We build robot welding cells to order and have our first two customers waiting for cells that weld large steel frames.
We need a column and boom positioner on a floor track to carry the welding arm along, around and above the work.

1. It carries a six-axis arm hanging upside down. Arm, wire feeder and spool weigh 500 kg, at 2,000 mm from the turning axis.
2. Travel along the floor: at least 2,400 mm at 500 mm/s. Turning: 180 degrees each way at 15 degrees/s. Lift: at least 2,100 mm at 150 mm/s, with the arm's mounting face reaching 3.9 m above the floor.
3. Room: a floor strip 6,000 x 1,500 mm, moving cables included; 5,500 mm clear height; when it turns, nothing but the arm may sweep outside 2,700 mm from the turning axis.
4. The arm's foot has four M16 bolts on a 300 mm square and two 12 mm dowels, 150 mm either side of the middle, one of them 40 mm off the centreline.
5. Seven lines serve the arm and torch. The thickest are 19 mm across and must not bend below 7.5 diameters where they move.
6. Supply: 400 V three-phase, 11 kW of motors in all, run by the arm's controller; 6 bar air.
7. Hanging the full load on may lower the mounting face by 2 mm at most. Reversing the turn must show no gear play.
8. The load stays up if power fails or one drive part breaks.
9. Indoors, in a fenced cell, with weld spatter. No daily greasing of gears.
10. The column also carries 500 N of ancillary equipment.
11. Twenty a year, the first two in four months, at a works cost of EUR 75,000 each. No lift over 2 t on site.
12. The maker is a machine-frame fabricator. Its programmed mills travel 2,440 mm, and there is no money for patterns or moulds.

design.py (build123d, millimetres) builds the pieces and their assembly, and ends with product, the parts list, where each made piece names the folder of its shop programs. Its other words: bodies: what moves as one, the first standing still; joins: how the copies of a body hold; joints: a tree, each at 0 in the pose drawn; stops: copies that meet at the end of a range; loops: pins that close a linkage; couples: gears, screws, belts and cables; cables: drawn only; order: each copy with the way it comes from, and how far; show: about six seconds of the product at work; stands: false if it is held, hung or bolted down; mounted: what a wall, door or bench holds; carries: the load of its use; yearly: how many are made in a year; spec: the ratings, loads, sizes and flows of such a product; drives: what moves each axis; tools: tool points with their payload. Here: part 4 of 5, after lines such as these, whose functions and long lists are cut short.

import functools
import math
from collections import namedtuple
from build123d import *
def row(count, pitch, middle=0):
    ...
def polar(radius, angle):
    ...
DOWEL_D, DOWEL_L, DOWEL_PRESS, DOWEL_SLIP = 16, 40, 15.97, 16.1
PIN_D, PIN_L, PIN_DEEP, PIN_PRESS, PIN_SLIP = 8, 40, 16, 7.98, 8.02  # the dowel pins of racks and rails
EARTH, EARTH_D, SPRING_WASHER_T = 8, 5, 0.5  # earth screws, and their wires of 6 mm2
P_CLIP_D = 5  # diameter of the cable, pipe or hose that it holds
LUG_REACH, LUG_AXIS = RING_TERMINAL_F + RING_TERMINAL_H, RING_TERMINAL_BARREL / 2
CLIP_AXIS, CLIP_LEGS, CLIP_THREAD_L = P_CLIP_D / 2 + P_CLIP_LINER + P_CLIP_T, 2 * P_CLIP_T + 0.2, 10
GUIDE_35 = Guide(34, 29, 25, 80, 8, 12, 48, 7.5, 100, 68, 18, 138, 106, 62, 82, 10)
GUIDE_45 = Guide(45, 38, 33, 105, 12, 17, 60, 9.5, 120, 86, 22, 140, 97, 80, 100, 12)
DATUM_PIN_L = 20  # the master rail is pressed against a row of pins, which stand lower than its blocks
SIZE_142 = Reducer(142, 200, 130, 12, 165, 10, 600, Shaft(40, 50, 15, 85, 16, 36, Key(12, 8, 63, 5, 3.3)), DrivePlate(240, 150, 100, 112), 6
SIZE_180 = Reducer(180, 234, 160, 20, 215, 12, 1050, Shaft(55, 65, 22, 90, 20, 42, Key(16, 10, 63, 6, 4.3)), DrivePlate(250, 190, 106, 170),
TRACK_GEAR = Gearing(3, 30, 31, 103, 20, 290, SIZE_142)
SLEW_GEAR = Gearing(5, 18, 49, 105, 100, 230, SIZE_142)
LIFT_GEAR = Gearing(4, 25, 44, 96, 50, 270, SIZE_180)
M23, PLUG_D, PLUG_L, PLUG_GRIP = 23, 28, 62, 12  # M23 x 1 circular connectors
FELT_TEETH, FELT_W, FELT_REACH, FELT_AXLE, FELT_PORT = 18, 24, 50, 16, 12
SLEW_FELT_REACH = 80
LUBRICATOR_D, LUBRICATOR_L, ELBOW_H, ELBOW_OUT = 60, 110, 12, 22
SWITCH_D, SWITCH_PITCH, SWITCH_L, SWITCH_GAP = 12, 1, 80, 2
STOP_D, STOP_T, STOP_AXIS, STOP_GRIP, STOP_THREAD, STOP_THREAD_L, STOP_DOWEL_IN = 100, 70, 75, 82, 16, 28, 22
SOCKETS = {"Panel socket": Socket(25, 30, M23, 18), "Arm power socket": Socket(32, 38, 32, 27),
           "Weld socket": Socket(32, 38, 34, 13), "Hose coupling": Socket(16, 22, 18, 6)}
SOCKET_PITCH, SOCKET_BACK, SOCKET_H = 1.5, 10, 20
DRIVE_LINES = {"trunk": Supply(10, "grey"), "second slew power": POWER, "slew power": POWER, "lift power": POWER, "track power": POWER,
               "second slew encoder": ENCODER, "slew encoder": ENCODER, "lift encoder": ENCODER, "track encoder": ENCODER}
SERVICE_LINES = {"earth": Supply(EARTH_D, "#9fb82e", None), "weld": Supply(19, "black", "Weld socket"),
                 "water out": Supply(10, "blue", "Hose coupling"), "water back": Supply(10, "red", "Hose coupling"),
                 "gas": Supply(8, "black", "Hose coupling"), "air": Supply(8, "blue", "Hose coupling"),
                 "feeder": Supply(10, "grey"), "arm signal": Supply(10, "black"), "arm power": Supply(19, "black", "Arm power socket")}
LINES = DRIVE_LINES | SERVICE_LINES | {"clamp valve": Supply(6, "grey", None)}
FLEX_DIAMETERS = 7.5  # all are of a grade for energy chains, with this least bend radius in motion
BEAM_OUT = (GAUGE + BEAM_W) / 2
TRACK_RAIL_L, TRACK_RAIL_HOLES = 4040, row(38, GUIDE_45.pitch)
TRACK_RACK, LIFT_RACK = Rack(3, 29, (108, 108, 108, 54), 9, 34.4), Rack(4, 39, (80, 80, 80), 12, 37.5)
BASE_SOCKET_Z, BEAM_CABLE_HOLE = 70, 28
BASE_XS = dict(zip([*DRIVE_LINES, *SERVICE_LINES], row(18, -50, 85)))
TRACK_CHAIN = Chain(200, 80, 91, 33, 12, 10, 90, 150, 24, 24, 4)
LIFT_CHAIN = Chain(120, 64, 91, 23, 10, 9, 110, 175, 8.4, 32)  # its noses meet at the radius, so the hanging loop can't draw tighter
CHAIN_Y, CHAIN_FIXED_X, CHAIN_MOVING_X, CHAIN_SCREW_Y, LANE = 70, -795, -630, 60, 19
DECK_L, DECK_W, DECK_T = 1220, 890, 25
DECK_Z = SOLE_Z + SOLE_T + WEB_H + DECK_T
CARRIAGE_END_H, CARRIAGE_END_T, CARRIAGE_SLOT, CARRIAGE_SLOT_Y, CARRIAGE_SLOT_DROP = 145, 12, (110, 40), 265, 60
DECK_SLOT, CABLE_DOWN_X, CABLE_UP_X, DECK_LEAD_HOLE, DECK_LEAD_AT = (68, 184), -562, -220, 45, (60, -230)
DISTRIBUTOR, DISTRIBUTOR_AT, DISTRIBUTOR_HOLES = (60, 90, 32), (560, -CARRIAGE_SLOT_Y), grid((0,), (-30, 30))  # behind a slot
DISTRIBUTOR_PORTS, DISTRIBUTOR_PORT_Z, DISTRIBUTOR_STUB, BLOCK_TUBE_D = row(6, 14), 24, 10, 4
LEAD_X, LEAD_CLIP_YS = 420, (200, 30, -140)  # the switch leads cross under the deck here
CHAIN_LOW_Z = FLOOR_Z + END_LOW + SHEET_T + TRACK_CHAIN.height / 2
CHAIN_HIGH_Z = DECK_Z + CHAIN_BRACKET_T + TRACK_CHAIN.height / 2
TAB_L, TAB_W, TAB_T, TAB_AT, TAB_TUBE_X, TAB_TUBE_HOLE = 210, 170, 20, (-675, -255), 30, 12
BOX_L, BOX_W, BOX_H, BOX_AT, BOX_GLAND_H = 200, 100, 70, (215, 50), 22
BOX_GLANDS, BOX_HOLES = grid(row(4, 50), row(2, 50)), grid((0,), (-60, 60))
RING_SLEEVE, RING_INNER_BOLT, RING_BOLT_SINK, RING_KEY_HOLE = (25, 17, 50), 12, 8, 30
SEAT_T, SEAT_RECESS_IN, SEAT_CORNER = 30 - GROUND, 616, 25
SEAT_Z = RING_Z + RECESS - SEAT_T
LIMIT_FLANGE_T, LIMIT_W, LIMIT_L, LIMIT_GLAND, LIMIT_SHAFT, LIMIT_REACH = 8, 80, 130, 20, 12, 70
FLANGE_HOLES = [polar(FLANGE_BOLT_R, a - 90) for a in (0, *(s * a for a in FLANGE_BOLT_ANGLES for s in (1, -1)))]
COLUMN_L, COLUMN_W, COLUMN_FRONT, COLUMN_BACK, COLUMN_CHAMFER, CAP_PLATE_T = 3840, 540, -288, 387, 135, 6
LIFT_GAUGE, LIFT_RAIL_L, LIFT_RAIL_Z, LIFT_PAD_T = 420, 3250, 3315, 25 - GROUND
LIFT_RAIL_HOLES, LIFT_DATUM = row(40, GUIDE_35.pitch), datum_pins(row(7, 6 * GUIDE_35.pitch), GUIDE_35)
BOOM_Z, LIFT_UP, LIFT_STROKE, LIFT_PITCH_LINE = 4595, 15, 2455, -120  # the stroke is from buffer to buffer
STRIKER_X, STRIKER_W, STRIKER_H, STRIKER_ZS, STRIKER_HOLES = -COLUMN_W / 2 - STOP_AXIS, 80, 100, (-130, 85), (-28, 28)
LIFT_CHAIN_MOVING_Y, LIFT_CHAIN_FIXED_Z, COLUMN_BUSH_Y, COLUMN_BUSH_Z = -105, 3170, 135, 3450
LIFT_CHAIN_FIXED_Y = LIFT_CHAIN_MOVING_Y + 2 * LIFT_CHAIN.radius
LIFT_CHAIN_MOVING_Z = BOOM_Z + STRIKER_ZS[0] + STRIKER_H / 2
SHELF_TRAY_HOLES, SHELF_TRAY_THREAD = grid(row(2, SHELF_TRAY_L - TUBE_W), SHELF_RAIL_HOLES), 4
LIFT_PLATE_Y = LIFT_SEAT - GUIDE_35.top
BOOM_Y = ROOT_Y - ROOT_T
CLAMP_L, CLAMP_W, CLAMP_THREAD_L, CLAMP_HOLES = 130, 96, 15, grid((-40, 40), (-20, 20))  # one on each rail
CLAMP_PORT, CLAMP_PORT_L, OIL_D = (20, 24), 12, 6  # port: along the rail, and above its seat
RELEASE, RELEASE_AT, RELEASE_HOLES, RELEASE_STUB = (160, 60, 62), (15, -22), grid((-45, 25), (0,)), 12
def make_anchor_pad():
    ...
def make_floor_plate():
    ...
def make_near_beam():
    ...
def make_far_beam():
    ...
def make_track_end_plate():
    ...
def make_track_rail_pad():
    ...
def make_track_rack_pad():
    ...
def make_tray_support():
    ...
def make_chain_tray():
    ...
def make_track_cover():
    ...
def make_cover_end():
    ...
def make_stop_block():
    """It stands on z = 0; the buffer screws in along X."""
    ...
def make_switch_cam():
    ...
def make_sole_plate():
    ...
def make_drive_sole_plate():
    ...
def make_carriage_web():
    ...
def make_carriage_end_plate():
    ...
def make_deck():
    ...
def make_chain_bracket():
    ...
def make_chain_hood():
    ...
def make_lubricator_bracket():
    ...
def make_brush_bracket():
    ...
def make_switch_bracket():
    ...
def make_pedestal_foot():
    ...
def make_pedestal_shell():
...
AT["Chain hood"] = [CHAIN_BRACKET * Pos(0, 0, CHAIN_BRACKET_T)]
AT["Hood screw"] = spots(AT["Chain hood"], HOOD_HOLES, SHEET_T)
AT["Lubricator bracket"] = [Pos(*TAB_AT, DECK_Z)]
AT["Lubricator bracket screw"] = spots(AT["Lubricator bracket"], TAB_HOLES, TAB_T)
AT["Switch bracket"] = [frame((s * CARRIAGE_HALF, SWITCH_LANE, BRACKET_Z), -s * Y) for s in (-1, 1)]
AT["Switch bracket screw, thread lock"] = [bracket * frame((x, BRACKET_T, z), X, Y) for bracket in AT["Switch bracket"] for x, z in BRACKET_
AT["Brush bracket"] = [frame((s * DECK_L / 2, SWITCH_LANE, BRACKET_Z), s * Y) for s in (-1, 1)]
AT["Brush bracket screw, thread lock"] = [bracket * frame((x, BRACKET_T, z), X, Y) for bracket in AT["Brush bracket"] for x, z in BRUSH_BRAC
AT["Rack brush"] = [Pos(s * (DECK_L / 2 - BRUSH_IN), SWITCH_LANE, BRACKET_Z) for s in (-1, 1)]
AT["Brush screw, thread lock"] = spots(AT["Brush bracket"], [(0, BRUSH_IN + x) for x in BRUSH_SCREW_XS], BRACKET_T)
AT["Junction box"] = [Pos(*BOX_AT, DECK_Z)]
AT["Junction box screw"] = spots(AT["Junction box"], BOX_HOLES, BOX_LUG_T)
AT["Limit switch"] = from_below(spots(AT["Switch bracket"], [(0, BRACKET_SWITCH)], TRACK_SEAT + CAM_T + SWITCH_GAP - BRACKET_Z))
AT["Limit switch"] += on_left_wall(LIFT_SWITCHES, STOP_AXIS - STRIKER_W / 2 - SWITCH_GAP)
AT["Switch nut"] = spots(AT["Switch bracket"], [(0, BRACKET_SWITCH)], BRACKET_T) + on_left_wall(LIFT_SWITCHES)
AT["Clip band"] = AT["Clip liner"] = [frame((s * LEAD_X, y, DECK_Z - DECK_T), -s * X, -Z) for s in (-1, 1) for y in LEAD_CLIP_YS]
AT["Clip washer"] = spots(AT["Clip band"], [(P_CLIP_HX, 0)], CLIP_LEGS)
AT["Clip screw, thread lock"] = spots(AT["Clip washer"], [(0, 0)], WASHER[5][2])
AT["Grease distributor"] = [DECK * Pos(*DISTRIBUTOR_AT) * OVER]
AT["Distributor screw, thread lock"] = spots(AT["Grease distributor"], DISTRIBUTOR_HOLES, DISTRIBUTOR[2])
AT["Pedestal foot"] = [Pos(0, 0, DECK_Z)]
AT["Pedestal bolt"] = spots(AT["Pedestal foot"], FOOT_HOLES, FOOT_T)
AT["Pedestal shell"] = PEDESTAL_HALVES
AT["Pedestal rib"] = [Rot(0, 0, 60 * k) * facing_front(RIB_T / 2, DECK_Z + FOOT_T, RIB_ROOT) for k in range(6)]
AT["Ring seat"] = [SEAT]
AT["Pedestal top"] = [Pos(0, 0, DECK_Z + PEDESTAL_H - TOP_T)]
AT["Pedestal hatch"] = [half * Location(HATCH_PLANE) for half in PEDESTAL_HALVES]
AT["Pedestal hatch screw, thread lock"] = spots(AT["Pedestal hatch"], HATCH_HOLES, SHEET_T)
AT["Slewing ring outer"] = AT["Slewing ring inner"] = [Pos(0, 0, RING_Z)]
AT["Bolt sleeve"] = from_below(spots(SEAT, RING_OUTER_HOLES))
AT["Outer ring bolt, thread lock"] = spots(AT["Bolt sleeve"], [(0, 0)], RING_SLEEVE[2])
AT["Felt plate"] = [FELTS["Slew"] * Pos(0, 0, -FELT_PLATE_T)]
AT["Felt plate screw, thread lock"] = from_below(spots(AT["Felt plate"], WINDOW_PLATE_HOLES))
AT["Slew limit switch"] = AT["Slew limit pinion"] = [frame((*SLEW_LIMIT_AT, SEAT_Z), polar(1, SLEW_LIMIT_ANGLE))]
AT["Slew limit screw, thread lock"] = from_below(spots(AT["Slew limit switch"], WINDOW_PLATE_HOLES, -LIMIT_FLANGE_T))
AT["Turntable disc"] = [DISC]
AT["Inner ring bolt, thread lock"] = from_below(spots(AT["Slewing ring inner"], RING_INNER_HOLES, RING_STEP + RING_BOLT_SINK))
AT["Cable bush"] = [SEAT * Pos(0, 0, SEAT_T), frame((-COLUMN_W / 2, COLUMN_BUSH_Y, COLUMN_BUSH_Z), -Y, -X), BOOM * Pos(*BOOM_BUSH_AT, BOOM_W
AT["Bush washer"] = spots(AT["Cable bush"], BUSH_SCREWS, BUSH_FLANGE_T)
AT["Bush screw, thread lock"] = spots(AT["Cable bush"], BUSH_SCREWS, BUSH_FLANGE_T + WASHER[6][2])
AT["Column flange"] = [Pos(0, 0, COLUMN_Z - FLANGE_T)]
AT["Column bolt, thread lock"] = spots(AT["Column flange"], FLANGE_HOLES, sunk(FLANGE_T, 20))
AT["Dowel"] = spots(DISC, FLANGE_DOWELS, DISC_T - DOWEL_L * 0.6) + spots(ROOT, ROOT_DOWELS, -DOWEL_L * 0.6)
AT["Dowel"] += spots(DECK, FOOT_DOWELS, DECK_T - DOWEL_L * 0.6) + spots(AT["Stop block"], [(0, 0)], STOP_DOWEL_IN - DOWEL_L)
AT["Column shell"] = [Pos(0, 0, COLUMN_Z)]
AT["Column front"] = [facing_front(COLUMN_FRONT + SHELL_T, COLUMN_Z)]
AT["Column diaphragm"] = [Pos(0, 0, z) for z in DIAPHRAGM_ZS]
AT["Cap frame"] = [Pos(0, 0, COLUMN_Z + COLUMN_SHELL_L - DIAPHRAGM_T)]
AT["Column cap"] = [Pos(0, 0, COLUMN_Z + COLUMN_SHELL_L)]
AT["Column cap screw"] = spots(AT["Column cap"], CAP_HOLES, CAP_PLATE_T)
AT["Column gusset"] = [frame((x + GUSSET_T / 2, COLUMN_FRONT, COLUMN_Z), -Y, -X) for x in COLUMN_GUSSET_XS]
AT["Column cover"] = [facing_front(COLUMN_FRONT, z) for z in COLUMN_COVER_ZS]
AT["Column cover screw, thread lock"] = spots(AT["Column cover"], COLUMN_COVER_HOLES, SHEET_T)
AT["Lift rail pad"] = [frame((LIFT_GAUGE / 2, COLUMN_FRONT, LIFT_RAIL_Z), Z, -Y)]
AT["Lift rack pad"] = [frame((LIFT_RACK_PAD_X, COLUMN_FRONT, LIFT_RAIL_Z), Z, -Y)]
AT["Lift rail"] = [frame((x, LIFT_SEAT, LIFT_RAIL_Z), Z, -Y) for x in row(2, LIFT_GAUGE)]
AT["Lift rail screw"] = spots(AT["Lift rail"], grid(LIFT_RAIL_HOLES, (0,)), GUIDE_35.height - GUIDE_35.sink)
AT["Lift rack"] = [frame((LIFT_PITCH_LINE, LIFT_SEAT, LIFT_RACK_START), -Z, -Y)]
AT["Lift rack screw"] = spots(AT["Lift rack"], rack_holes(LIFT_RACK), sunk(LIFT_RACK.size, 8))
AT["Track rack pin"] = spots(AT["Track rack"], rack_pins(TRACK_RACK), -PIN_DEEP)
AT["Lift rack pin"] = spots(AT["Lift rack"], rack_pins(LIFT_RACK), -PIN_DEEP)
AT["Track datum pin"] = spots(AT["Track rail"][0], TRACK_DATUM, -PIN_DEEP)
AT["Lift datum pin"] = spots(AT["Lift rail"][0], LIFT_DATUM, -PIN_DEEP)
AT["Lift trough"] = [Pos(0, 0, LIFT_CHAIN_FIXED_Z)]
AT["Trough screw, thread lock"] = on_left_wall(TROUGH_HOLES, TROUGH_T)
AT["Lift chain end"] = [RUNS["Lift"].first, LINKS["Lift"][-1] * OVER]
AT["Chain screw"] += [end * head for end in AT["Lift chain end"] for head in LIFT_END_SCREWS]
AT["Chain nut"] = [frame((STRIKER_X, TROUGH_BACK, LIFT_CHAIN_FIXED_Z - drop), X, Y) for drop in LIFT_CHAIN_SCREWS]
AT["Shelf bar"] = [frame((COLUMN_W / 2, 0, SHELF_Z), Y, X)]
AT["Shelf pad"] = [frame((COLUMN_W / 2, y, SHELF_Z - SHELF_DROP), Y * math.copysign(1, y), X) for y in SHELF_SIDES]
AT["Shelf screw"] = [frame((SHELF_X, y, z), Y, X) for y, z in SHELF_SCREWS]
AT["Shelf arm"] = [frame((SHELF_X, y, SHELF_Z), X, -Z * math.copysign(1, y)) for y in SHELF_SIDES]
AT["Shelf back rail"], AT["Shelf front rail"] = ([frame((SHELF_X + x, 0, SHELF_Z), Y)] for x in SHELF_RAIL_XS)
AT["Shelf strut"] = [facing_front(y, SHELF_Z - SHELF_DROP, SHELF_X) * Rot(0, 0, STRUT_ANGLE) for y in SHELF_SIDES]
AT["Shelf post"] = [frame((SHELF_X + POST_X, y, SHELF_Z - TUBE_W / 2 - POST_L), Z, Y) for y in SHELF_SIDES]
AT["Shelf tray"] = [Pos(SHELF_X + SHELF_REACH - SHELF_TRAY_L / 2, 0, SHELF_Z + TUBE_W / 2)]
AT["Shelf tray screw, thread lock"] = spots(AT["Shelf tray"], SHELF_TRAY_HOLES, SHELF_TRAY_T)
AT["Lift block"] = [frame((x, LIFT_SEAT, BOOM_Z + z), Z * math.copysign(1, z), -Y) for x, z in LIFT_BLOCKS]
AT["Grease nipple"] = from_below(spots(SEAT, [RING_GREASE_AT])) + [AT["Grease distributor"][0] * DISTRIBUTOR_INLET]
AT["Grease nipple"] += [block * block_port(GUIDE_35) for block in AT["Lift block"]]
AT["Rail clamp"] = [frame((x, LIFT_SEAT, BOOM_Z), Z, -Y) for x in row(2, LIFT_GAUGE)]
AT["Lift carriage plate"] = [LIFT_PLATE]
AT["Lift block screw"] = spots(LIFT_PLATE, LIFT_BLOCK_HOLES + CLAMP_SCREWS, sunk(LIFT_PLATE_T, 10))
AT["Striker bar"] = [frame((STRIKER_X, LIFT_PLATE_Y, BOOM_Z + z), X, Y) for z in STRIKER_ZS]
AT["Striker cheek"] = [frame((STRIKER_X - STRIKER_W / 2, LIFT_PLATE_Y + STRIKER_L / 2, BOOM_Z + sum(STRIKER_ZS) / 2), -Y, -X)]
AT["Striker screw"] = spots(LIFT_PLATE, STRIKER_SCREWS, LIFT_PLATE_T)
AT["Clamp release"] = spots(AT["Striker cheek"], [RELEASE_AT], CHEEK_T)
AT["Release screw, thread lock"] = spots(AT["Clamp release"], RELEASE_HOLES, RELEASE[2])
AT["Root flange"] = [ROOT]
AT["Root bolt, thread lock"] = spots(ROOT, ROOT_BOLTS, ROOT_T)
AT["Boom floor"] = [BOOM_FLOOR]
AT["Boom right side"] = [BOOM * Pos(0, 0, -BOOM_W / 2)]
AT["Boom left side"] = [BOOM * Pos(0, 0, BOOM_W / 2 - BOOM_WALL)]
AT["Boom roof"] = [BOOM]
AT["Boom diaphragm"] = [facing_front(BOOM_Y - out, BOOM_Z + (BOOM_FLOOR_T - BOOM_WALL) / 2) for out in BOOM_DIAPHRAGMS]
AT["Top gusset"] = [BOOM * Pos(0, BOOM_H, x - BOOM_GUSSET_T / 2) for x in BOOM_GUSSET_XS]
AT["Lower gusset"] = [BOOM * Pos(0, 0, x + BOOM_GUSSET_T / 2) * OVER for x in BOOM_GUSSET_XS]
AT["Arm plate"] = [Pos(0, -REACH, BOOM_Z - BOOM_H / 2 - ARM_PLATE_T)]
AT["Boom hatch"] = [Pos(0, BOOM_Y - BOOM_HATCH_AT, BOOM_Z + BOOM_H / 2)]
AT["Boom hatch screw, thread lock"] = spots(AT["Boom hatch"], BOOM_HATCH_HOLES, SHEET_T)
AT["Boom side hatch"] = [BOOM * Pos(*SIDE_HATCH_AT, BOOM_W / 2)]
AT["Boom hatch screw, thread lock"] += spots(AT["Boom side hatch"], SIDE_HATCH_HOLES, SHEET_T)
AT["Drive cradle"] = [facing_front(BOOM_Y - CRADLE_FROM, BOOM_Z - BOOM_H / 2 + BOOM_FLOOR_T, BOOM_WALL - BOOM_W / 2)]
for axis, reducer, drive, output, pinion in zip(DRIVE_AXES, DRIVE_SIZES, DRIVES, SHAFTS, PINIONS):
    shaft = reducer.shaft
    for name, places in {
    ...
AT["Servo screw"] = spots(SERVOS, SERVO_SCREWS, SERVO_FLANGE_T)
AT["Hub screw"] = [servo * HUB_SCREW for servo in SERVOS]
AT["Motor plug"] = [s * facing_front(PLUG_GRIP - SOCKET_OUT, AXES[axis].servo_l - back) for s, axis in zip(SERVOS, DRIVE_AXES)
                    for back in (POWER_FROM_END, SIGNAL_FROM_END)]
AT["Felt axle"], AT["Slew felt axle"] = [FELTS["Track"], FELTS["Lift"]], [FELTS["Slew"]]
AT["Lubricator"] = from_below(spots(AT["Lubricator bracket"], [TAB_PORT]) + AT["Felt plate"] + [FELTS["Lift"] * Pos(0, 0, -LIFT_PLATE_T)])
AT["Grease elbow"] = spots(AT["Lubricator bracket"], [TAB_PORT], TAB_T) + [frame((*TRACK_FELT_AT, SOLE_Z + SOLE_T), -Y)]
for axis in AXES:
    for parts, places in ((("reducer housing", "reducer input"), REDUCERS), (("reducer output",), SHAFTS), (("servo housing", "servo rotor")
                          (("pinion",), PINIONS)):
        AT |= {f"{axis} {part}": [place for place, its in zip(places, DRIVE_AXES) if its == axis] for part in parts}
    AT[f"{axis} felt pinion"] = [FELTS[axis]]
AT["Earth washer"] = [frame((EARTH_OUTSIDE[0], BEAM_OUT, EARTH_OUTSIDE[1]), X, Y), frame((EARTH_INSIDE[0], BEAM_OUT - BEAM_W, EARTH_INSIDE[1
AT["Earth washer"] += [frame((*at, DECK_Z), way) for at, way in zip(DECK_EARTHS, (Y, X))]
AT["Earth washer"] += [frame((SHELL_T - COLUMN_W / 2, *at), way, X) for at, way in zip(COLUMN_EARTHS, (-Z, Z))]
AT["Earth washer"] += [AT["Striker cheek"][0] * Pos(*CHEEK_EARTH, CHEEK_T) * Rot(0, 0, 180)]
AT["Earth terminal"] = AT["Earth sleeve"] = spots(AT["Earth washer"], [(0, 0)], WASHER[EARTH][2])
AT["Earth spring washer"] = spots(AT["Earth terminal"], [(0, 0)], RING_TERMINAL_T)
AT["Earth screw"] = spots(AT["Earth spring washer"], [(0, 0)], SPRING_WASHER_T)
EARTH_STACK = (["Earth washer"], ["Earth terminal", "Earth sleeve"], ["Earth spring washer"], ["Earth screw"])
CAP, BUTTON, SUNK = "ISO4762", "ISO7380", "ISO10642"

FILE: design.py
SCREWS = {
    "Track cover screw, thread lock": (BUTTON, 8, 12),
    "Track rail screw": (CAP, 12, 35),
    "Track block screw": (CAP, GUIDE_45.thread, 45),
    "Track rack screw": (CAP, 8, 35),
    "Stop screw": (CAP, STOP_THREAD, 100),
    "Lift stop screw": (CAP, STOP_THREAD, 110),
    "Cam screw": (CAP, 8, 25),
    "Chain screw": (SUNK, 6, 20),
    "Hood screw": (CAP, 8, 35),
    "Lubricator bracket screw": (CAP, 8, 35),
    "Switch bracket screw, thread lock": (BUTTON, 6, 16),
    "Brush bracket screw, thread lock": (BUTTON, 6, 16),
    "Brush screw, thread lock": (BUTTON, 5, 16),
    "Junction box screw": (BUTTON, 6, 16),
    "Pedestal bolt": (CAP, 16, 45),
    "Pedestal hatch screw, thread lock": (BUTTON, 6, 12),
    "Outer ring bolt, thread lock": (CAP, 16, 100),  # grade 10.9, as are the inner ones
    "Inner ring bolt, thread lock": (CAP, RING_INNER_BOLT, 70),
    "Felt plate screw, thread lock": (CAP, 8, 45),
    "Slew limit screw, thread lock": (CAP, 8, 25),
    "Bush screw, thread lock": (CAP, 6, 16),
    "Column bolt, thread lock": (CAP, 20, 40),
    "Column cap screw": (SUNK, 6, 16),
    "Column cover screw, thread lock": (BUTTON, 6, 12),
    "Lift rail screw": (CAP, 8, 35),
    "Lift rack screw": (CAP, 8, 45),
    "Trough screw, thread lock": (BUTTON, 6, 12),
    "Shelf screw": (CAP, 10, 25),
    "Shelf tray screw, thread lock": (BUTTON, SHELF_TRAY_THREAD, 8),
    "Lift block screw": (CAP, 10, 30),
    "Striker screw": (CAP, 16, 45),
    "Root bolt, thread lock": (CAP, 20, 40),
    "Boom hatch screw, thread lock": (BUTTON, 6, 12),
    "Drive plate screw": (CAP, 12, 45),
    "Jack block screw": (CAP, 8, 35),
    "Reducer screw": (CAP, SIZE_142.screw, 25),
    "Lift reducer screw, thread lock": (CAP, SIZE_180.screw, 25),
    "Servo screw": (CAP, 8, 25),
    "Hub screw": (CAP, 6, 25),
    "Pinion screw, thread lock": (SUNK, SIZE_142.shaft.thread, 40),
    "Lift pinion screw, thread lock": (SUNK, SIZE_180.shaft.thread, 45),
    "Distributor screw, thread lock": (CAP, 5, 40),
    "Release screw, thread lock": (CAP, 6, 70),
    "Clip screw, thread lock": (BUTTON, 5, 10),
    "Earth screw": (CAP, EARTH, 12),
}


def placed(name, piece):
    return [place * piece for place in AT[name]]


def screws(name):
    kind, thread, length = SCREWS[name]
    return placed(name, {CAP: make_cap_screw, BUTTON: make_button_screw, SUNK: make_sunk_screw}[kind](thread, length))


if __name__ == "__main__":
    assembly = Compound(children=[
        *placed("Anchor pad", make_anchor_pad()),  # Anchor pad
        *placed("Floor plate", make_floor_plate()),  # Floor plate
        *placed("Far beam", make_far_beam()),  # Far beam
        *placed("Near beam", make_near_beam()),  # Near beam
        *placed("Track end plate", make_track_end_plate()),  # Track end plate
        *placed("Track rack pad", make_track_rack_pad()),  # Track rack pad
        *placed("Track rail pad", make_track_rail_pad()),  # Track rail pad
        *placed("Tray support", make_tray_support()),  # Tray support
        *placed("Chain tray", make_chain_tray()),  # Chain tray
        *placed("Track cover", make_track_cover()),  # Track cover
        *placed("Cover end", make_cover_end()),  # Cover end
        *screws("Track cover screw, thread lock"),  # Track cover screw, thread lock
        *placed("Track rail", make_rail(GUIDE_45, TRACK_RAIL_L, TRACK_RAIL_HOLES)),  # Track rail
        *screws("Track rail screw"),  # Track rail screw
        *placed("Track block", make_block(GUIDE_45)),  # Track block
        *screws("Track block screw"),  # Track block screw
        *placed("Block elbow", make_block_elbow()),  # Block elbow
        *placed("Track rack", make_rack(TRACK_RACK)),  # Track rack
        *screws("Track rack screw"),  # Track rack screw
        *placed("Track rack pin", make_dowel(PIN_D, PIN_L)),  # Track rack pin
        *placed("Track datum pin", make_dowel(PIN_D, DATUM_PIN_L)),  # Track datum pin
        *placed("Stop block", make_stop_block()),  # Stop block
        *screws("Stop screw"),  # Stop screw
        *screws("Lift stop screw"),  # Lift stop screw
        *placed("Buffer", make_buffer()),  # Buffer
        *placed("Switch cam", make_switch_cam()),  # Switch cam
        *screws("Cam screw"),  # Cam screw
        *placed("Panel socket", make_socket("Panel socket")),  # Panel socket
        *placed("Arm power socket", make_socket("Arm power socket")),  # Arm power socket
        *placed("Weld socket", make_socket("Weld socket")),  # Weld socket
        *placed("Hose coupling", make_socket("Hose coupling")),  # Hose coupling
        *placed("Grommet", make_grommet()),  # Grommet
        *placed("Track chain end", make_chain_end(TRACK_CHAIN, TRACK_END_SCREWS)),  # Track chain end
        *placed("Track chain outer link", make_chain_link(TRACK_CHAIN, True)),  # Track chain outer link
        *placed("Track chain inner link", make_chain_link(TRACK_CHAIN, False)),  # Track chain inner link
        *screws("Chain screw"),  # Chain screw
        *placed("Drive sole plate", make_drive_sole_plate()),  # Drive sole plate
        *placed("Sole plate", make_sole_plate()),  # Sole plate
        *placed("Carriage web", make_carriage_web()),  # Carriage web
        *placed("Carriage end plate", make_carriage_end_plate()),  # Carriage end plate
        *placed("Deck", make_deck()),  # Deck
        *placed("Chain bracket", make_chain_bracket()),  # Chain bracket
        *placed("Chain hood", make_chain_hood()),  # Chain hood
        *screws("Hood screw"),  # Hood screw
        *placed("Lubricator bracket", make_lubricator_bracket()),  # Lubricator bracket
        *screws("Lubricator bracket screw"),  # Lubricator bracket screw
        *placed("Switch bracket", make_switch_bracket()),  # Switch bracket
        *screws("Switch bracket screw, thread lock"),  # Switch bracket screw, thread lock
        *placed("Brush bracket", make_brush_bracket()),  # Brush bracket
        *screws("Brush bracket screw, thread lock"),  # Brush bracket screw, thread lock
        *placed("Rack brush", make_rack_brush()),  # Rack brush
        *screws("Brush screw, thread lock"),  # Brush screw, thread lock
        *placed("Junction box", make_junction_box()),  # Junction box
        *screws("Junction box screw"),  # Junction box screw
        *placed("Limit switch", make_limit_switch()),  # Limit switch
        *placed("Switch nut", make_nut(SWITCH_D, 18, 6)),  # Switch nut
        *placed("Clip band", make_p_clip_band()),  # Clip band
        *placed("Clip liner", make_p_clip_liner()),  # Clip liner
        *placed("Clip washer", make_washer(5)),  # Clip washer
        *screws("Clip screw, thread lock"),  # Clip screw, thread lock
        *placed("Grease distributor", make_grease_distributor()),  # Grease distributor
        *screws("Distributor screw, thread lock"),  # Distributor screw, thread lock
        *placed("Pedestal foot", make_pedestal_foot()),  # Pedestal foot
        *screws("Pedestal bolt"),  # Pedestal bolt
        *placed("Pedestal shell", make_pedestal_shell()),  # Pedestal shell
        *placed("Pedestal rib", make_pedestal_rib()),  # Pedestal rib
        *placed("Ring seat", make_ring_seat()),  # Ring seat
        *placed("Pedestal top", make_pedestal_top()),  # Pedestal top
        *placed("Pedestal hatch", make_pedestal_hatch()),  # Pedestal hatch
        *screws("Pedestal hatch screw, thread lock"),  # Pedestal hatch screw, thread lock
        *placed("Slewing ring outer", make_slewing_outer_ring()),  # Slewing ring outer
        *placed("Slewing ring inner", make_slewing_inner_ring()),  # Slewing ring inner
        *placed("Bolt sleeve", make_bolt_sleeve()),  # Bolt sleeve
        *screws("Outer ring bolt, thread lock"),  # Outer ring bolt, thread lock
        *placed("Felt plate", make_felt_plate()),  # Felt plate
        *screws("Felt plate screw, thread lock"),  # Felt plate screw, thread lock
        *placed("Slew limit switch", make_slew_limit_switch()),  # Slew limit switch
        *placed("Slew limit pinion", make_slew_limit_pinion()),  # Slew limit pinion
        *screws("Slew limit screw, thread lock"),  # Slew limit screw, thread lock
        *placed("Grease nipple", make_grease_nipple_nipple()),  # Grease nipple
        *placed("Turntable disc", make_turntable_disc()),  # Turntable disc
        *screws("Inner ring bolt, thread lock"),  # Inner ring bolt, thread lock
        *placed("Cable bush", make_cable_bush()),  # Cable bush
        *placed("Bush washer", make_washer(6)),  # Bush washer
        *screws("Bush screw, thread lock"),  # Bush screw, thread lock
        *placed("Column flange", make_column_flange()),  # Column flange
        *screws("Column bolt, thread lock"),  # Column bolt, thread lock
        *placed("Dowel", make_dowel(DOWEL_D, DOWEL_L)),  # Dowel
        *placed("Column shell", make_column_shell()),  # Column shell
        *placed("Column front", make_column_front()),  # Column front
        *placed("Column diaphragm", make_column_diaphragm()),  # Column diaphragm
        *placed("Cap frame", make_cap_frame()),  # Cap frame
        *placed("Column cap", make_column_cap()),  # Column cap
        *screws("Column cap screw"),  # Column cap screw
        *placed("Column gusset", make_column_gusset()),  # Column gusset
        *placed("Column cover", make_column_cover()),  # Column cover
        *screws("Column cover screw, thread lock"),  # Column cover screw, thread lock
        *placed("Lift rail pad", make_lift_rail_pad()),  # Lift rail pad
        *placed("Lift rack pad", make_lift_rack_pad()),  # Lift rack pad
        *placed("Stop pad", make_stop_pad()),  # Stop pad
        *placed("Lift rail", make_rail(GUIDE_35, LIFT_RAIL_L, LIFT_RAIL_HOLES)),  # Lift rail
        *screws("Lift rail screw"),  # Lift rail screw
        *placed("Lift rack", make_rack(LIFT_RACK)),  # Lift rack
        *screws("Lift rack screw"),  # Lift rack screw
        *placed("Lift rack pin", make_dowel(PIN_D, PIN_L)),  # Lift rack pin
        *placed("Lift datum pin", make_dowel(PIN_D, DATUM_PIN_L)),  # Lift datum pin
        *placed("Lift trough", make_lift_trough()),  # Lift trough
        *screws("Trough screw, thread lock"),  # Trough screw, thread lock
        *placed("Lift chain end", make_chain_end(LIFT_CHAIN, LIFT_END_SCREWS)),  # Lift chain end
        *placed("Lift chain outer link", make_chain_link(LIFT_CHAIN, True)),  # Lift chain outer link
        *placed("Lift chain inner link", make_chain_link(LIFT_CHAIN, False)),  # Lift chain inner link
        *placed("Chain nut", make_lock_nut()),  # Chain nut
        *placed("Shelf bar", make_shelf_bar()),  # Shelf bar
        *placed("Shelf pad", make_shelf_pad()),  # Shelf pad
        *screws("Shelf screw"),  # Shelf screw
        *placed("Shelf arm", make_shelf_arm()),  # Shelf arm
        *placed("Shelf back rail", make_shelf_back_rail()),  # Shelf back rail
        *placed("Shelf front rail", make_shelf_front_rail()),  # Shelf front rail
        *placed("Shelf strut", make_shelf_strut()),  # Shelf strut
        *placed("Shelf post", make_shelf_post()),  # Shelf post
        *placed("Shelf tray", make_shelf_tray()),  # Shelf tray
        *screws("Shelf tray screw, thread lock"),  # Shelf tray screw, thread lock
        *placed("Lift block", make_block(GUIDE_35)),  # Lift block
        *placed("Rail clamp", make_rail_clamp()),  # Rail clamp
        *placed("Lift carriage plate", make_lift_carriage_plate()),  # Lift carriage plate
        *screws("Lift block screw"),  # Lift block screw
        *placed("Striker bar", make_striker_bar()),  # Striker bar
        *placed("Striker cheek", make_striker_cheek()),  # Striker cheek
        *screws("Striker screw"),  # Striker screw
        *placed("Clamp release", make_clamp_release()),  # Clamp release
        *screws("Release screw, thread lock"),  # Release screw, thread lock
        *placed("Root flange", make_root_flange()),  # Root flange
        *screws("Root bolt, thread lock"),  # Root bolt, thread lock
        *placed("Boom floor", make_boom_floor()),  # Boom floor
        *placed("Boom right side", make_boom_right_side()),  # Boom right side
        *placed("Boom left side", make_boom_left_side()),  # Boom left side

        *placed("Boom roof", make_boom_roof()),  # Boom roof
        *placed("Boom diaphragm", make_boom_diaphragm()),  # Boom diaphragm
        *placed("Top gusset", make_top_gusset()),  # Top gusset
        *placed("Lower gusset", make_lower_gusset()),  # Lower gusset
        *placed("Arm plate", make_arm_plate()),  # Arm plate
        *placed("Boom hatch", make_boom_hatch()),  # Boom hatch
        *placed("Boom side hatch", make_boom_side_hatch()),  # Boom side hatch
        *placed("Drive cradle", make_drive_cradle()),  # Drive cradle
        *screws("Boom hatch screw, thread lock"),  # Boom hatch screw, thread lock
        *placed("Drive plate", make_drive_plate(SIZE_142)),  # Drive plate
        *placed("Lift drive plate", make_drive_plate(SIZE_180)),  # Lift drive plate
        *placed("Drive plate washer", make_washer(12)),  # Drive plate washer
        *screws("Drive plate screw"),  # Drive plate screw
        *placed("Jack block", make_jack_block()),  # Jack block
        *screws("Jack block screw"),  # Jack block screw
        *placed("Jack screw", make_jack_screw()),  # Jack screw
        *placed("Jack nut", make_nut(10, 16, 8.4)),  # Jack nut
        *screws("Reducer screw"),  # Reducer screw
        *screws("Lift reducer screw, thread lock"),  # Lift reducer screw, thread lock
        *screws("Servo screw"),  # Servo screw
        *screws("Hub screw"),  # Hub screw
        *placed("Motor plug", make_motor_plug()),  # Motor plug
        *placed("Pinion key", make_parallel_key(SIZE_142.shaft.key)),  # Pinion key
        *placed("Pinion cap", make_pinion_cap(SIZE_142)),  # Pinion cap
        *screws("Pinion screw, thread lock"),  # Pinion screw, thread lock
        *placed("Lift pinion key", make_parallel_key(SIZE_180.shaft.key)),  # Lift pinion key
        *placed("Lift pinion cap", make_pinion_cap(SIZE_180)),  # Lift pinion cap
        *screws("Lift pinion screw, thread lock"),  # Lift pinion screw, thread lock
        *placed("Felt axle", make_felt_axle(FELT_REACH)),  # Felt axle
        *placed("Slew felt axle", make_felt_axle(SLEW_FELT_REACH)),  # Slew felt axle
        *placed("Lubricator", make_lubricator()),  # Lubricator
        *placed("Grease elbow", make_grease_elbow()),  # Grease elbow
        *placed("Track reducer housing", make_reducer_housing(TRACK_GEAR.reducer)),  # Track reducer housing
        *placed("Track reducer output", make_reducer_output(TRACK_GEAR.reducer)),  # Track reducer output
        *placed("Track reducer input", make_reducer_input(TRACK_GEAR.reducer)),  # Track reducer input
        *placed("Track servo housing", make_servo_housing(TRACK_GEAR)),  # Track servo housing
        *placed("Track servo rotor", make_servo_rotor(TRACK_GEAR)),  # Track servo rotor
        *placed("Track pinion", make_pinion(TRACK_GEAR)),  # Track pinion
        *placed("Track felt pinion", make_felt_pinion(TRACK_GEAR)),  # Track felt pinion
        *placed("Slew reducer housing", make_reducer_housing(SLEW_GEAR.reducer)),  # Slew reducer housing
        *placed("Slew reducer output", make_reducer_output(SLEW_GEAR.reducer)),  # Slew reducer output
        *placed("Slew reducer input", make_reducer_input(SLEW_GEAR.reducer)),  # Slew reducer input
        *placed("Slew servo housing", make_servo_housing(SLEW_GEAR)),  # Slew servo housing
        *placed("Slew servo rotor", make_servo_rotor(SLEW_GEAR)),  # Slew servo rotor
        *placed("Slew pinion", make_pinion(SLEW_GEAR)),  # Slew pinion
        *placed("Slew felt pinion", make_felt_pinion(SLEW_GEAR, SLEW_FELT_REACH)),  # Slew felt pinion
        *placed("Lift reducer housing", make_reducer_housing(LIFT_GEAR.reducer)),  # Lift reducer housing
        *placed("Lift reducer output", make_reducer_output(LIFT_GEAR.reducer)),  # Lift reducer output
        *placed("Lift reducer input", make_reducer_input(LIFT_GEAR.reducer)),  # Lift reducer input
        *placed("Lift servo housing", make_servo_housing(LIFT_GEAR)),  # Lift servo housing
        *placed("Lift servo rotor", make_servo_rotor(LIFT_GEAR)),  # Lift servo rotor
        *placed("Lift pinion", make_pinion(LIFT_GEAR)),  # Lift pinion
        *placed("Lift felt pinion", make_felt_pinion(LIFT_GEAR)),  # Lift felt pinion
        *placed("Earth washer", make_washer(EARTH)),  # Earth washer
        *placed("Earth terminal", make_ring_terminal_terminal()),  # Earth terminal
        *placed("Earth sleeve", make_ring_terminal_sleeve()),  # Earth sleeve
        *placed("Earth spring washer", make_washer(EARTH, SPRING_WASHER_T)),  # Earth spring washer
        *screws("Earth screw"),  # Earth screw
    ])


# ---------------------------------------------------------------- cables

def way(body, corners, radius):
    """Points and directions along a polyline whose corners are rounded."""
    corners = [Vector(c) for c in corners]
    heads = [(b - a).normalized() for a, b in zip(corners, corners[1:])]
    points = [(corners[0], heads[0])]
    for corner, before, after in zip(corners[1:], heads, heads[1:]):
        back = radius * math.tan(math.radians(before.get_angle(after)) / 2)
        points += [(corner - before * back, before), (corner + after * back, after)] if back > 0.01 else []
    points.append((corners[-1], heads[-1]))
    return [[body, [round(v, 2) for v in p], [round(v, 4) for v in d]] for p, d in points]


def point(place, z=0):
    return (place * Pos(0, 0, z)).position


def direction(place):
    return [round(v, 5) for v in point(place, 1) - place.position]


def bend_of(diameter):
    return 3.3 * diameter


UNDER_DECK_Z = DECK_Z - CARRIAGE_SLOT_DROP
GLANDS = [place.position for place in spots(AT["Junction box"], BOX_GLANDS, BOX_H + BOX_GLAND_H)]
TWIST_FROM, TWIST_TO = SEAT_Z + SEAT_T + 20, 2300
BELOW_BUSH_Z, ABOVE_CHAIN_Z, SIDESTEP_R = COLUMN_BUSH_Z - 120, LIFT_CHAIN_FIXED_Z + 50, 100  # the S from the column's bush to the lift chain

# A lane is a place in a chain: toward the inside of its bend, and across
Layer = namedtuple("Layer", "inward floor_z under_z radius")
DRIVE_LAYER, SERVICE_LAYER = Layer(13, BASE_SOCKET_Z + 35, UNDER_DECK_Z - 34, 50), Layer(-12, BASE_SOCKET_Z, UNDER_DECK_Z, 57)
TRACK_LANES = {line: (layer, across) for layer, lines in ((DRIVE_LAYER, DRIVE_LINES), (SERVICE_LAYER, SERVICE_LINES))
               for line, across in zip(lines, row(len(lines), LANE))}
LIFT_ROWS = {10.5: {"clamp valve": 35, "earth": 27, "arm power": 11, "weld": -10, "lift power": -28.5},
             -12: {"air": 34, "feeder": 23, "arm signal": 11, "gas": 0, "water out": -11, "water back": -23, "lift encoder": -34}}
LIFT_LANES = {line: (inward, across) for inward, lines in LIFT_ROWS.items() for line, across in lines.items()}
# Where each passes the bush on the slew axis
IN_BORE = {"lift power": (8, -8), "lift encoder": (-34, 22), "weld": (19, -24), "water out": (-21, -5), "water back": (-29, 5),
           "gas": (-20, 18), "air": (38, -10), "feeder": (35, 5), "arm signal": (-14, 33), "arm power": (12, 36),
           "clamp valve": (31, -18), "lower switch": (1, -43), "upper switch": (10, -37), "earth": (-22, -27)}


def link_bodies(axis):
    return [f"{axis.lower()} link {k + 1}" for k in range(RUNS[axis].chain.links)]


def in_chain(axis, inward, across):
    """Through the middle of every link."""
    middles = [place * frame((RUNS[axis].chain.pitch / 2, inward, across), Y, X) for place in LINKS[axis]]
    return [[body, [round(v, 2) for v in middle.position], direction(middle)] for body, middle in zip(link_bodies(axis), middles)]


def through_track(line, first, onward):
    """From the far beam through the track chain and under the deck, then up into the pedestal."""
    (layer, across), x = TRACK_LANES[line], BASE_XS[line]
    y, low, high = CHAIN_Y + across, CHAIN_LOW_Z + layer.inward, CHAIN_HIGH_Z - layer.inward
    down_x, up_x = CABLE_DOWN_X - layer.inward, CABLE_UP_X + layer.inward
    fixed = way("frame", [(x, first, BASE_SOCKET_Z), (x, 310, BASE_SOCKET_Z), (x, 230, layer.floor_z), (x, y, layer.floor_z), (-420, y, layer.floor_z),
                          (-600, y, low), (CHAIN_FIXED_X, y, low)], layer.radius)
    down = way("carriage", [(CHAIN_MOVING_X, y, high), (down_x, y, high), (down_x, y, layer.under_z), (up_x, y, layer.under_z), (up_x, y, DECK_Z + 5)],
               layer.radius)
    rising = way("carriage", [(up_x, y, DECK_Z + 5), *onward(up_x, y)], bend_of(LINES[line].d))
    return fixed + in_chain("Track", layer.inward, across) + down + rising[1:]


def from_base(line, onward):
    return through_track(line, BEAM_OUT - SOCKET_BACK, onward)


def plug_ends(number, lead):
    return [point(AT["Motor plug"][number - 1], PLUG_L + d) for d in (lead, 0)]


def to_slew_plug(number, lead, turn_x):
    before, end = plug_ends(number, lead)
    return lambda x, y: [(x, y, end.Z), (turn_x, y, end.Z), before, end]


def to_track_plug(number, lead, rise_x):
    """Under the cables that lean to the slew axis, and up in front of the servo."""
    before, end = plug_ends(number, lead)
    return lambda x, y: [(x, y, 610), (rise_x, before.Y, 610), *[(rise_x, before.Y, end.Z)] * bool(rise_x), before, end]


def to_axis(line):
    return lambda x, y: [(x, y, 660 if line in SERVICE_LINES else 635), (*IN_BORE[line], 870), (*IN_BORE[line], TWIST_FROM)]


def from_box(gland, at, diameter):
    start = GLANDS[gland]
    return way("carriage", [start, (start.X, start.Y, 660), (*at, 870), (*at, TWIST_FROM)], bend_of(diameter))


def through_lift(line, first, onward):
    """Up the column, through its bush, back to the lift chain and through it, and on from the chain's moving end."""
    (inward, out), radius = LIFT_LANES[line], bend_of(LINES[line].d)
    x, y, z = STRIKER_X - out, COLUMN_BUSH_Y - inward, COLUMN_BUSH_Z + out
    fixed_y, moving_y = LIFT_CHAIN_FIXED_Y - inward, LIFT_CHAIN_MOVING_Y + inward
    rising = way("column", [*first(out, y), (out, y, BELOW_BUSH_Z)], radius)
    over = way("column", [(out, y, BELOW_BUSH_Z), (out, y, z), (x, y, z), (x, y, BELOW_BUSH_Z)], -x - COLUMN_W / 2 - 4)
    aside = way("column", [(x, y, z), (x, y, BELOW_BUSH_Z), (x, fixed_y, ABOVE_CHAIN_Z), (x, fixed_y, LIFT_CHAIN_FIXED_Z)], SIDESTEP_R)
    leaving = way("boom", [(x, moving_y, LIFT_CHAIN_MOVING_Z), *onward(x, moving_y)], radius)
    return rising + over[1:-1] + aside[1:] + in_chain("Lift", inward, out) + leaving


def to_boom(line, onward):
    """It hangs free on the slew axis, where it takes the twist."""
    return through_lift(line, lambda x, y: [(x, y - COLUMN_BUSH_Y, TWIST_TO), (x, y - COLUMN_BUSH_Y, 3000), (x, y, 3250)], onward)


BOOM_BUSH = AT["Cable bush"][2].position


def into_boom(line, inside_x, *onward):
    """Forward between the striker bars, along the boom under its side hatch, and in through the bush."""
    inward, out = LIFT_LANES[line]
    high, low, turn = BOOM_Z - 12 + inward, BOOM_BUSH.Z + inward, BOOM_BUSH.Y - out
    return lambda x, y: [(x, y, high), (x, BOOM_Y, high), (x, BOOM_Y - 150, low), (x, turn, low), (inside_x, turn, low), *onward]


def to_lift_plug(line, number, lead):
    before, end = plug_ends(number, lead)
    return into_boom(line, before.X, before, end)


def to_arm_socket(line):
    end, inward = point(AT_ARM[line], -SOCKET_BACK), LIFT_LANES[line][0]
    low, high = BOOM_BUSH.Z + inward, BOOM_Z - 60 + inward
    return into_boom(line, end.X, (end.X, BOOM_BUSH.Y - 110, low), (end.X, BOOM_BUSH.Y - 260, high), (end.X, end.Y, high), end)


def release_port(number):
    return point(AT["Clamp release"][0] * RELEASE_PORTS[number - 1], RELEASE_STUB)


def to_release(number, turn_y=None):
    end = release_port(number)
    return lambda x, y: [(x, y, end.Z), (end.X, turn_y or y, end.Z), end]


def oil_pipe(number):
    """Through the cheek to a clamp; the second crosses behind the carriage plate, above the clamps."""
    start, end = release_port(number), (AT["Rail clamp"][number - 1] * Pos(CLAMP_PORT[0], CLAMP_W / 2 + CLAMP_PORT_L, CLAMP_PORT[1])).position
    y, z, rise_x, fall_x = LIFT_PLATE_Y + 4, BOOM_Z + 100, STRIKER_X + STRIKER_W / 2 + 10, end.X - 40
    across = [(rise_x, start.Y, end.Z), (rise_x, start.Y, z), (rise_x, y, z), (fall_x, y, z), (fall_x, end.Y, end.Z)]
    straight = [(STRIKER_X, start.Y, end.Z), (rise_x, end.Y, end.Z)]
    return way("boom", [start, (start.X, start.Y, end.Z), *(straight if number == 1 else across), end], bend_of(OIL_D))


def block_pipe(number, port):
    """Inward under the sole, along to the carriage's end and up to the distributor."""
    start = (AT["Block elbow"][number - 1] * Pos(BLOCK_ELBOW_OUT, 0, BLOCK_ELBOW_H)).position
    end = (AT["Grease distributor"][0] * Pos(-DISTRIBUTOR[0] / 2 - DISTRIBUTOR_STUB, DISTRIBUTOR_PORTS[port], DISTRIBUTOR_PORT_Z)).position
    return way("carriage", [start, (start.X, end.Y, start.Z), (end.X - 50, end.Y, start.Z), (end.X - 50, end.Y, end.Z), end], bend_of(BLOCK_TUBE_D))


def switch_end(number):
    return point(AT["Limit switch"][number - 1], -SWITCH_L)


def track_switch_lead(number, gland, beside_hole):
    """Through the end plate, across the deck's underside in its clips, and up to the junction box."""
    start, end, side, z = switch_end(number), GLANDS[gland], 2 * number - 3, DECK_Z - DECK_T - CLIP_AXIS
    hole, slot_z, low, top = (DECK_LEAD_AT[0], DECK_LEAD_AT[1] + beside_hole), UNDER_DECK_Z + 4, DECK_Z + 30, end.Z + 50
    return way("carriage", [start, (start.X, start.Y, slot_z), (side * 560, start.Y, slot_z), (side * 500, start.Y, z), (side * LEAD_X, start.Y, z),
                            (side * LEAD_X, hole[1], z), (*hole, z), (*hole, low), (end.X, end.Y - 50, low), (end.X, end.Y - 50, top),
                            (end.X, end.Y, top), end], bend_of(P_CLIP_D))


def slew_limit_lead(gland):
    start, end = point(AT["Slew limit switch"][0], -LIMIT_L - LIMIT_GLAND), GLANDS[gland]
    return way("carriage", [start, (start.X, start.Y, 680), (end.X, end.Y, 680), end], bend_of(8))


def lift_switch_lead(number, gland, at):
    end = switch_end(number)
    return from_box(gland, at, 5) + way("column", [(*at, min(end.Z - 350, TWIST_TO)), (*at, end.Z - 200), (end.X + 80, end.Y, end.Z), end], bend_of(5))


def grease_tube():
    start, end = ((elbow * Pos(ELBOW_OUT, 0, ELBOW_H)).position for elbow in AT["Grease elbow"])
    x = TAB_AT[0] + TAB_TUBE_X
    return way("carriage", [start, (x, start.Y, start.Z), (x, start.Y, UNDER_DECK_Z), (-500, start.Y, UNDER_DECK_Z), (end.X, -100, end.Z), end], bend_of(6))


def wire_end(number, further=0):
    return (AT["Earth terminal"][number - 1] * Pos(LUG_REACH + further, 0, LUG_AXIS)).position


def track_bond():
    start, turn = wire_end(2), wire_end(3, 40)
    down = way("frame", [start, (start.X, start.Y, BASE_SOCKET_Z), (start.X, start.Y - 25, BASE_SOCKET_Z)], bend_of(EARTH_D))
    return down + through_track("earth", start.Y - 25, lambda x, y: [(x, y, DECK_Z + 50), (turn.X, turn.Y, DECK_Z + 50), turn, wire_end(3)])[1:]


def slew_bond(at):
    turn = wire_end(4, 50)
    rising = way("carriage", [wire_end(4), turn, (turn.X, turn.Y, 660), (*at, 870), (*at, TWIST_FROM)], bend_of(EARTH_D))
    return rising + way("column", [(*at, 1650), (*at, 1700), (at[0], -90, 1780), wire_end(5, 90), wire_end(5)], bend_of(EARTH_D))


def lift_bond():
    turn, end = wire_end(6, 50), wire_end(7)
    return through_lift("earth", lambda x, y: [wire_end(6), turn, (x, 60, turn.Z), (x, y, 3300)],
                        lambda x, y: [(x, y, end.Z - 55), (end.X, y, end.Z - 27), (end.X, y, end.Z), end])


def cable(diameter, colour, through, sheath="rubber"):
    return {"d": diameter, "finish": f"{colour} {sheath}", "through": through}


def laid(line, through):
    grade = f"{line} line, continuous-flex grade for energy chains, least bend radius in motion {FLEX_DIAMETERS} x d"
    return cable(LINES[line].d, LINES[line].colour, through) | {"bought": grade}


def base_to_boom(line, onward):
    return laid(line, from_base(line, to_axis(line)) + to_boom(line, onward))


# ---------------------------------------------------------------- product

def every(name, *numbers):
    return [f"{name}-{k}" for k in numbers or range(1, len(AT[name]) + 1)]


def span(name, first, last):
    return every(name, *range(first, last + 1))


def all_of(*names):
    return [copy for name in names for copy in every(name)]


def place_of(copy):
    name, _, number = copy.rpartition("-")
    return AT[name][int(number) - 1]


def put(copies, way, travel):
    return [{"put": copies, "from": [round(v, 5) for v in way], "travel": travel}]


def axially(copies, travel, sign=1):
    """Each comes along its own axis; those that come the same way share a step."""
    ways = {}
    for copy in copies:
        ways.setdefault(tuple(sign * v + 0 for v in direction(place_of(copy))), []).append(copy)
    return [step for way, some in ways.items() for step in put(some, way, travel)]


def driven(name, first=None, last=None):
    return axially(span(name, first, last) if first else every(name), SCREWS[name][2] + 10)


def group(name, steps, way, travel):
    return [{"group": name, "steps": steps}, *put([f"@{name}"], way, travel)]


def start(*copies):
    return [{"put": list(copies)}]


def of_drive(name, k):
    names = [drive_piece(name, axis) for axis in DRIVE_AXES]
    own = names[k - 1]
    count, number = len(AT[own]) // names.count(own), names[:k].count(own)
    return span(own, count * (number - 1) + 1, count * number)


def of_axis(k, *parts):
    """The copies in one drive of the pieces that are named for their axis."""
    axis = DRIVE_AXES[k - 1]
    return [f"{axis} {part}-{DRIVE_AXES[:k].count(axis)}" for part in parts]

def sockets(places):
    return [f"{name}-{k}" for name in SOCKETS for k, at in enumerate(AT[name], 1) if any(at is place for place in places.values())]


DRIVE_NAMES = ["track", "slew", "second slew", "lift"]


def drive_steps(k):
    """Reducer, plate, pinion and servo are built aside and go in as one; the jack screw then sets the mesh."""
    name, z = DRIVE_NAMES[k - 1], Vector(direction(DRIVES[k - 1]))
    across = Vector(direction(AT["Jack screw"][k - 1]))
    unit = (start(*of_axis(k, "reducer housing", "reducer output", "reducer input"))
            + put(of_drive("Drive plate", k), -z, 110) + axially(of_drive("Reducer screw", k), 35)
            + axially(of_drive("Pinion key", k), 20) + put(of_axis(k, "pinion"), -z, 70)
            + put(of_drive("Pinion cap", k), -z, 30) + axially(of_drive("Pinion screw, thread lock", k), 50)
            + put(of_axis(k, "servo housing", "servo rotor"), z, 70) + driven("Servo screw", 4 * k - 3, 4 * k)
            + axially(every("Hub screw", k), 100) + axially(span("Motor plug", 2 * k - 1, 2 * k), 30))
    jack = start(*every("Jack screw", k)) + put(every("Jack nut", k), -across, 50) + put(every("Jack block", k), -across, 40)
    return (group(f"{name} jack", jack, z, 600) + driven("Jack block screw", 2 * k - 1, 2 * k) + group(f"{name} drive", unit, z, 700)
            + axially(of_drive("Drive plate washer", k), 30) + axially(of_drive("Drive plate screw", k), 60))


def felt_steps(axis, axle):
    return axially(every(f"{axis} felt pinion"), 110) + axially([axle], 110)


def rack_steps(axis, way):
    """Set from the master rail with a gauge and screwed down, and then reamed with the pad for its pins."""
    return put(every(f"{axis} rack"), way, 100) + driven(f"{axis} rack screw") + axially(every(f"{axis} rack pin"), 60)


def switch_steps(first, last, sign=1):
    return axially(span("Limit switch", first, last), 100, sign) + axially(span("Switch nut", first, last), 60)


def chain_of(axis):
    return all_of(*(f"{axis} chain {part}" for part in ("end", "outer link", "inner link")))


def bush_steps(k):
    return axially(every("Cable bush", k), 30) + axially(span("Bush washer", 3 * k - 2, 3 * k), 30) + driven("Bush screw, thread lock", 3 * k - 2, 3 * k)


def earth_steps(*numbers, path=None):
    layers = [[copy for name in names for copy in every(name, *numbers)] for names in EARTH_STACK]
    return [step for layer in layers for step in ([{"put": layer, "path": path}] if path else axially(layer, 40))]


def stop_steps(first, last, screw):
    return (axially(span("Dowel", first + 6, last + 6), 40) + axially(span("Stop block", first, last), 120)
            + driven(screw) + axially(span("Buffer", first, last), 50))


FRAME_STEPS = (start(*every("Anchor pad")) + put(every("Floor plate"), Z, 50) + put(all_of("Far beam", "Near beam"), Z, 50)
               + put(every("Track end plate"), Z, 220) + put(all_of("Track rack pad", "Track rail pad"), Z, 50)
               + put(every("Tray support"), Z, 250) + put(every("Chain tray"), Z, 150))
CARRIAGE_STEPS = (start(*every("Deck")) + put(every("Carriage web"), -Z, 50) + put(every("Carriage end plate"), -Z, 160)
                  + put(all_of("Drive sole plate", "Sole plate"), -Z, 80))
PEDESTAL_STEPS = (start("Ring seat-1") + put(["Pedestal shell-1"], (*polar(1, -60), 0), 450) + put(["Pedestal shell-2"], (*polar(1, 120), 0), 450)
                  + put(every("Pedestal foot"), -Z, 50) + put(every("Pedestal rib"), Z, 600) + put(every("Pedestal top"), Z, 50))
COLUMN_STEPS = (start("Column shell-1") + put(all_of("Column diaphragm", "Cap frame", "Stop pad"), -Y, 700) + put(every("Column front"), -Y, 50)
                + put(every("Column flange"), -Z, 50) + put(every("Column gusset"), -Y, 200) + put(all_of("Lift rack pad", "Lift rail pad"), -Y, 200))
BOOM_STEPS = (start("Boom floor-1") + put(every("Arm plate"), -Z, 50) + put(all_of("Boom right side", "Boom left side"), Z, 50)
              + put(all_of("Boom diaphragm", "Drive cradle"), Z, 450) + put(every("Boom roof"), Z, 450) + put(every("Root flange"), Y, 50)
              + put(every("Top gusset"), Z, 120) + put(every("Lower gusset"), -Z, 120))
SHELF_STEPS = (start("Shelf bar-1") + put(every("Shelf arm"), X, 50) + put(all_of("Shelf back rail", "Shelf front rail"), Z, 80)
               + put(every("Shelf post"), -Z, 50) + put(every("Shelf strut"), -Z, 120) + put(every("Shelf pad"), -X, 50))

LUBRICATOR_FITTED = start("Lubricator bracket-1") + axially(["Lubricator-1"], 20) + axially(["Grease elbow-1"], 20)
TURNTABLE_FITTED = (start("Turntable disc-1") + axially(span("Dowel", 1, 2), 40)
                    + put(all_of("Slewing ring outer", "Slewing ring inner"), -Z, 100) + driven("Inner ring bolt, thread lock"))
SLEW_FELT_FITTED = start("Felt plate-1") + felt_steps("Slew", "Slew felt axle-1") + axially(["Lubricator-2"], 20)
PEDESTAL_FITTED = (PEDESTAL_STEPS + bush_steps(1) + group("turntable", TURNTABLE_FITTED, Z, 100)
                   + axially(every("Bolt sleeve"), 540) + axially(every("Outer ring bolt, thread lock"), 600) + axially(["Grease nipple-1"], 540)
                   + group("slew felt", SLEW_FELT_FITTED, -Z, 650) + driven("Felt plate screw, thread lock")
                   + put(all_of("Slew limit switch", "Slew limit pinion"), -Z, 650) + driven("Slew limit screw, thread lock")
                   + drive_steps(2) + drive_steps(3))
STRIKER_STEPS = (start("Striker cheek-1") + put(every("Striker bar"), X, 20)
                 + axially(every("Clamp release"), 20) + driven("Release screw, thread lock"))
LIFT_CARRIAGE_FITTED = (start("Lift carriage plate-1") + axially(span("Dowel", 3, 4), 40)
                        + group("striker", STRIKER_STEPS, Y, 20) + driven("Striker screw") + felt_steps("Lift", "Felt axle-2"))
DISTRIBUTOR_FITTED = start("Grease distributor-1") + axially(["Grease nipple-2"], 20)
BRUSHES_FITTED = [step for k, side in ((1, "left"), (2, "right")) for step in group(
    f"{side} brush", start(f"Brush bracket-{k}") + put(every("Rack brush", k), -Z, 20) + driven("Brush screw, thread lock", 2 * k - 1, 2 * k), -Z, 160)]
CARRIAGE_FITTED = (CARRIAGE_STEPS + axially(all_of("Clip band", "Clip liner"), 160) + axially(every("Clip washer"), 20) + driven("Clip screw, thread lock")
                   + group("distributor", DISTRIBUTOR_FITTED, -Z, 160) + driven("Distributor screw, thread lock")
                   + BRUSHES_FITTED + [{"put": span("Brush bracket screw, thread lock", k, k + 1), "path": [[x, 0, 0], [0, 0, -160]]}
                                       for k, x in ((1, 120), (3, -120))])
COLUMN_FITTED = (COLUMN_STEPS + axially(every("Lift datum pin"), 40) + put(every("Lift rail"), -Y, 100) + driven("Lift rail screw")
                 + put(all_of("Lift block", "Rail clamp"), Z, 700)
                 + axially(span("Grease nipple", 3, 6), 20) + rack_steps("Lift", -Y) + stop_steps(3, 4, "Lift stop screw")
                 + switch_steps(3, 4) + bush_steps(2) + group("lift carriage", LIFT_CARRIAGE_FITTED, -Y, 400) + driven("Lift block screw"))

ORDER = (
    # track
    FRAME_STEPS
    + axially(every("Track datum pin"), 40) + put(every("Track rail"), Z, 100) + driven("Track rail screw")
    + rack_steps("Track", Z)
    + axially(every("Switch cam"), 120) + driven("Cam screw")
    + axially(sockets(AT_BASE), 140) + axially(every("Grommet"), 150, -1) + earth_steps(1, 2)
    + put(chain_of("Track"), Z, 450) + driven("Chain screw", 1, 2)
    # carriage
    + put(every("Track block"), X, 3200) + axially(every("Block elbow"), 20)
    + group("carriage", CARRIAGE_FITTED, Z, 300) + axially(every("Track block screw"), 150) + stop_steps(1, 2, "Stop screw")
    + felt_steps("Track", "Felt axle-1") + drive_steps(1) + axially(every("Grease elbow", 2), 150)
    + put(every("Chain bracket"), X, 120) + driven("Chain screw", 3, 4)
    + put(every("Chain hood"), Z, 100) + driven("Hood screw")
    + group("lubricator", LUBRICATOR_FITTED, Z, 250) + driven("Lubricator bracket screw")
    + put(every("Switch bracket"), Z, 250) + driven("Switch bracket screw, thread lock") + switch_steps(1, 2, -1)
    + put(every("Junction box"), Z, 120) + driven("Junction box screw") + earth_steps(3, 4)
    # pedestal and column
    + axially(span("Dowel", 5, 6), 40) + group("pedestal", PEDESTAL_FITTED, Z, 600)
    + [{"put": span("Pedestal bolt", 2 * k + 1, 2 * k + 2), "path": [[0, 0, 150], [*polar(200, 60 * k), 0]]} for k in range(6)]
    + group("column", COLUMN_FITTED, Z, 100)
    + [{"put": [bolt], "path": [[0, 0, 70], [x, y, 0]]} for bolt, (x, y) in zip(every("Column bolt, thread lock"), FLANGE_HOLES)]
    # boom
    + drive_steps(4) + axially(["Lubricator-3"], 50)
    + group("boom", BOOM_STEPS + bush_steps(3) + axially(sockets(AT_ARM), 30), -Y, 600) + driven("Root bolt, thread lock")
    + put(every("Lift trough"), -X, 150) + driven("Trough screw, thread lock")
    + put(chain_of("Lift"), -X, 150) + [{"put": span("Chain screw", k, k + 1), "path": [[0, y, 0], [-200, 0, 0]]} for k, y in ((5, -95), (7, 95))]
    + axially(every("Chain nut"), 100)
    + earth_steps(5, 6, path=[[COLUMN_W / 2, 0, 0], [0, -400, 0]]) + earth_steps(7)
    # shelf and covers
    + group("shelf", SHELF_STEPS, X, 100) + driven("Shelf screw")
    + put(every("Shelf tray"), Z, 50) + driven("Shelf tray screw, thread lock")
    + axially(every("Pedestal hatch"), 100) + driven("Pedestal hatch screw, thread lock")
    + axially(every("Column cover"), 100) + driven("Column cover screw, thread lock")
    + put(every("Column cap"), Z, 30) + driven("Column cap screw")
    + axially(all_of("Boom hatch", "Boom side hatch"), 30) + driven("Boom hatch screw, thread lock")
    + group("far cover", start("Track cover-1") + put(every("Cover end", 1, 2), -Y, 160), Y, 250)
    + group("near cover", start("Track cover-2") + put(every("Cover end", 3, 4), Y, 160), -Y, 250) + driven("Track cover screw, thread lock")
)


def welded(these, those):
    return [[a, b, "weld"] for a in these for b in those]


def in_pairs(these, those, how="weld"):
    return [[a, b, how] for a, b in zip(these, those)]


BEAMS, SOLES, BOOM_SIDES = all_of("Far beam", "Near beam"), all_of("Drive sole plate", "Sole plate"), all_of("Boom right side", "Boom left side")
# All welds are MAG. Bevels and beads are left off, and so is the stress relief of each weldment before its seats are cut
JOINS = (
    welded(every("Floor plate"), BEAMS + all_of("Anchor pad", "Track end plate", "Tray support"))
    + welded(BEAMS, every("Track end plate")) + in_pairs(BEAMS, all_of("Track rack pad", "Track rail pad"))
    + welded(every("Chain tray"), every("Tray support") + ["Track end plate-2"])
    + welded(["Track cover-1"], every("Cover end", 1, 2)) + welded(["Track cover-2"], every("Cover end", 3, 4))
    + welded(every("Deck"), all_of("Carriage web", "Carriage end plate"))
    + welded(every("Carriage web"), every("Carriage end plate")) + in_pairs(every("Carriage web"), SOLES) + welded(SOLES, every("Carriage end plate"))
    + welded(every("Striker cheek"), every("Striker bar"))
    + welded(every("Pedestal shell"), all_of("Pedestal foot", "Ring seat", "Pedestal top"))
    + welded(["Pedestal shell-1"], ["Pedestal shell-2", *every("Pedestal rib", 1, 5, 6)])
    + welded(["Pedestal shell-2"], every("Pedestal rib", 2, 3, 4)) + welded(every("Pedestal foot"), every("Pedestal rib"))
    + welded(every("Column shell"), all_of("Column diaphragm", "Cap frame", "Stop pad", "Column front", "Column flange"))
    + welded(every("Column front"), all_of("Column flange", "Column gusset", "Lift rail pad", "Lift rack pad"))
    + welded(every("Column flange"), every("Column gusset"))
    + welded(every("Boom floor"), BOOM_SIDES + all_of("Arm plate", "Boom diaphragm", "Boom roof", "Lower gusset"))
    + welded(BOOM_SIDES, all_of("Boom diaphragm", "Boom roof"))
    + welded(every("Root flange"), BOOM_SIDES + all_of("Boom floor", "Boom roof", "Top gusset", "Lower gusset"))
    + welded(every("Boom roof"), every("Top gusset")) + welded(every("Drive cradle"), all_of("Boom floor", "Boom left side"))
    + welded(every("Shelf arm"), all_of("Shelf bar", "Shelf back rail", "Shelf front rail"))
    + in_pairs(every("Shelf arm"), every("Shelf strut")) + in_pairs(every("Shelf arm"), every("Shelf post"))
    + in_pairs(every("Shelf strut"), every("Shelf post")) + in_pairs(every("Shelf strut"), every("Shelf pad"))
    + in_pairs(every("Dowel"), 2 * every("Turntable disc") + 2 * every("Lift carriage plate") + 2 * every("Deck") + 2 * every("Track rack pad")
               + 2 * every("Column shell"), "press")
    + [[pin, f"{axis} rack pad-1", "press"] for axis in ("Track", "Lift") for pin in all_of(f"{axis} rack pin", f"{axis} datum pin")]
    + [[*of_axis(k, "servo rotor", "reducer input"), "clamp"] for k in range(1, len(DRIVES) + 1)]
)
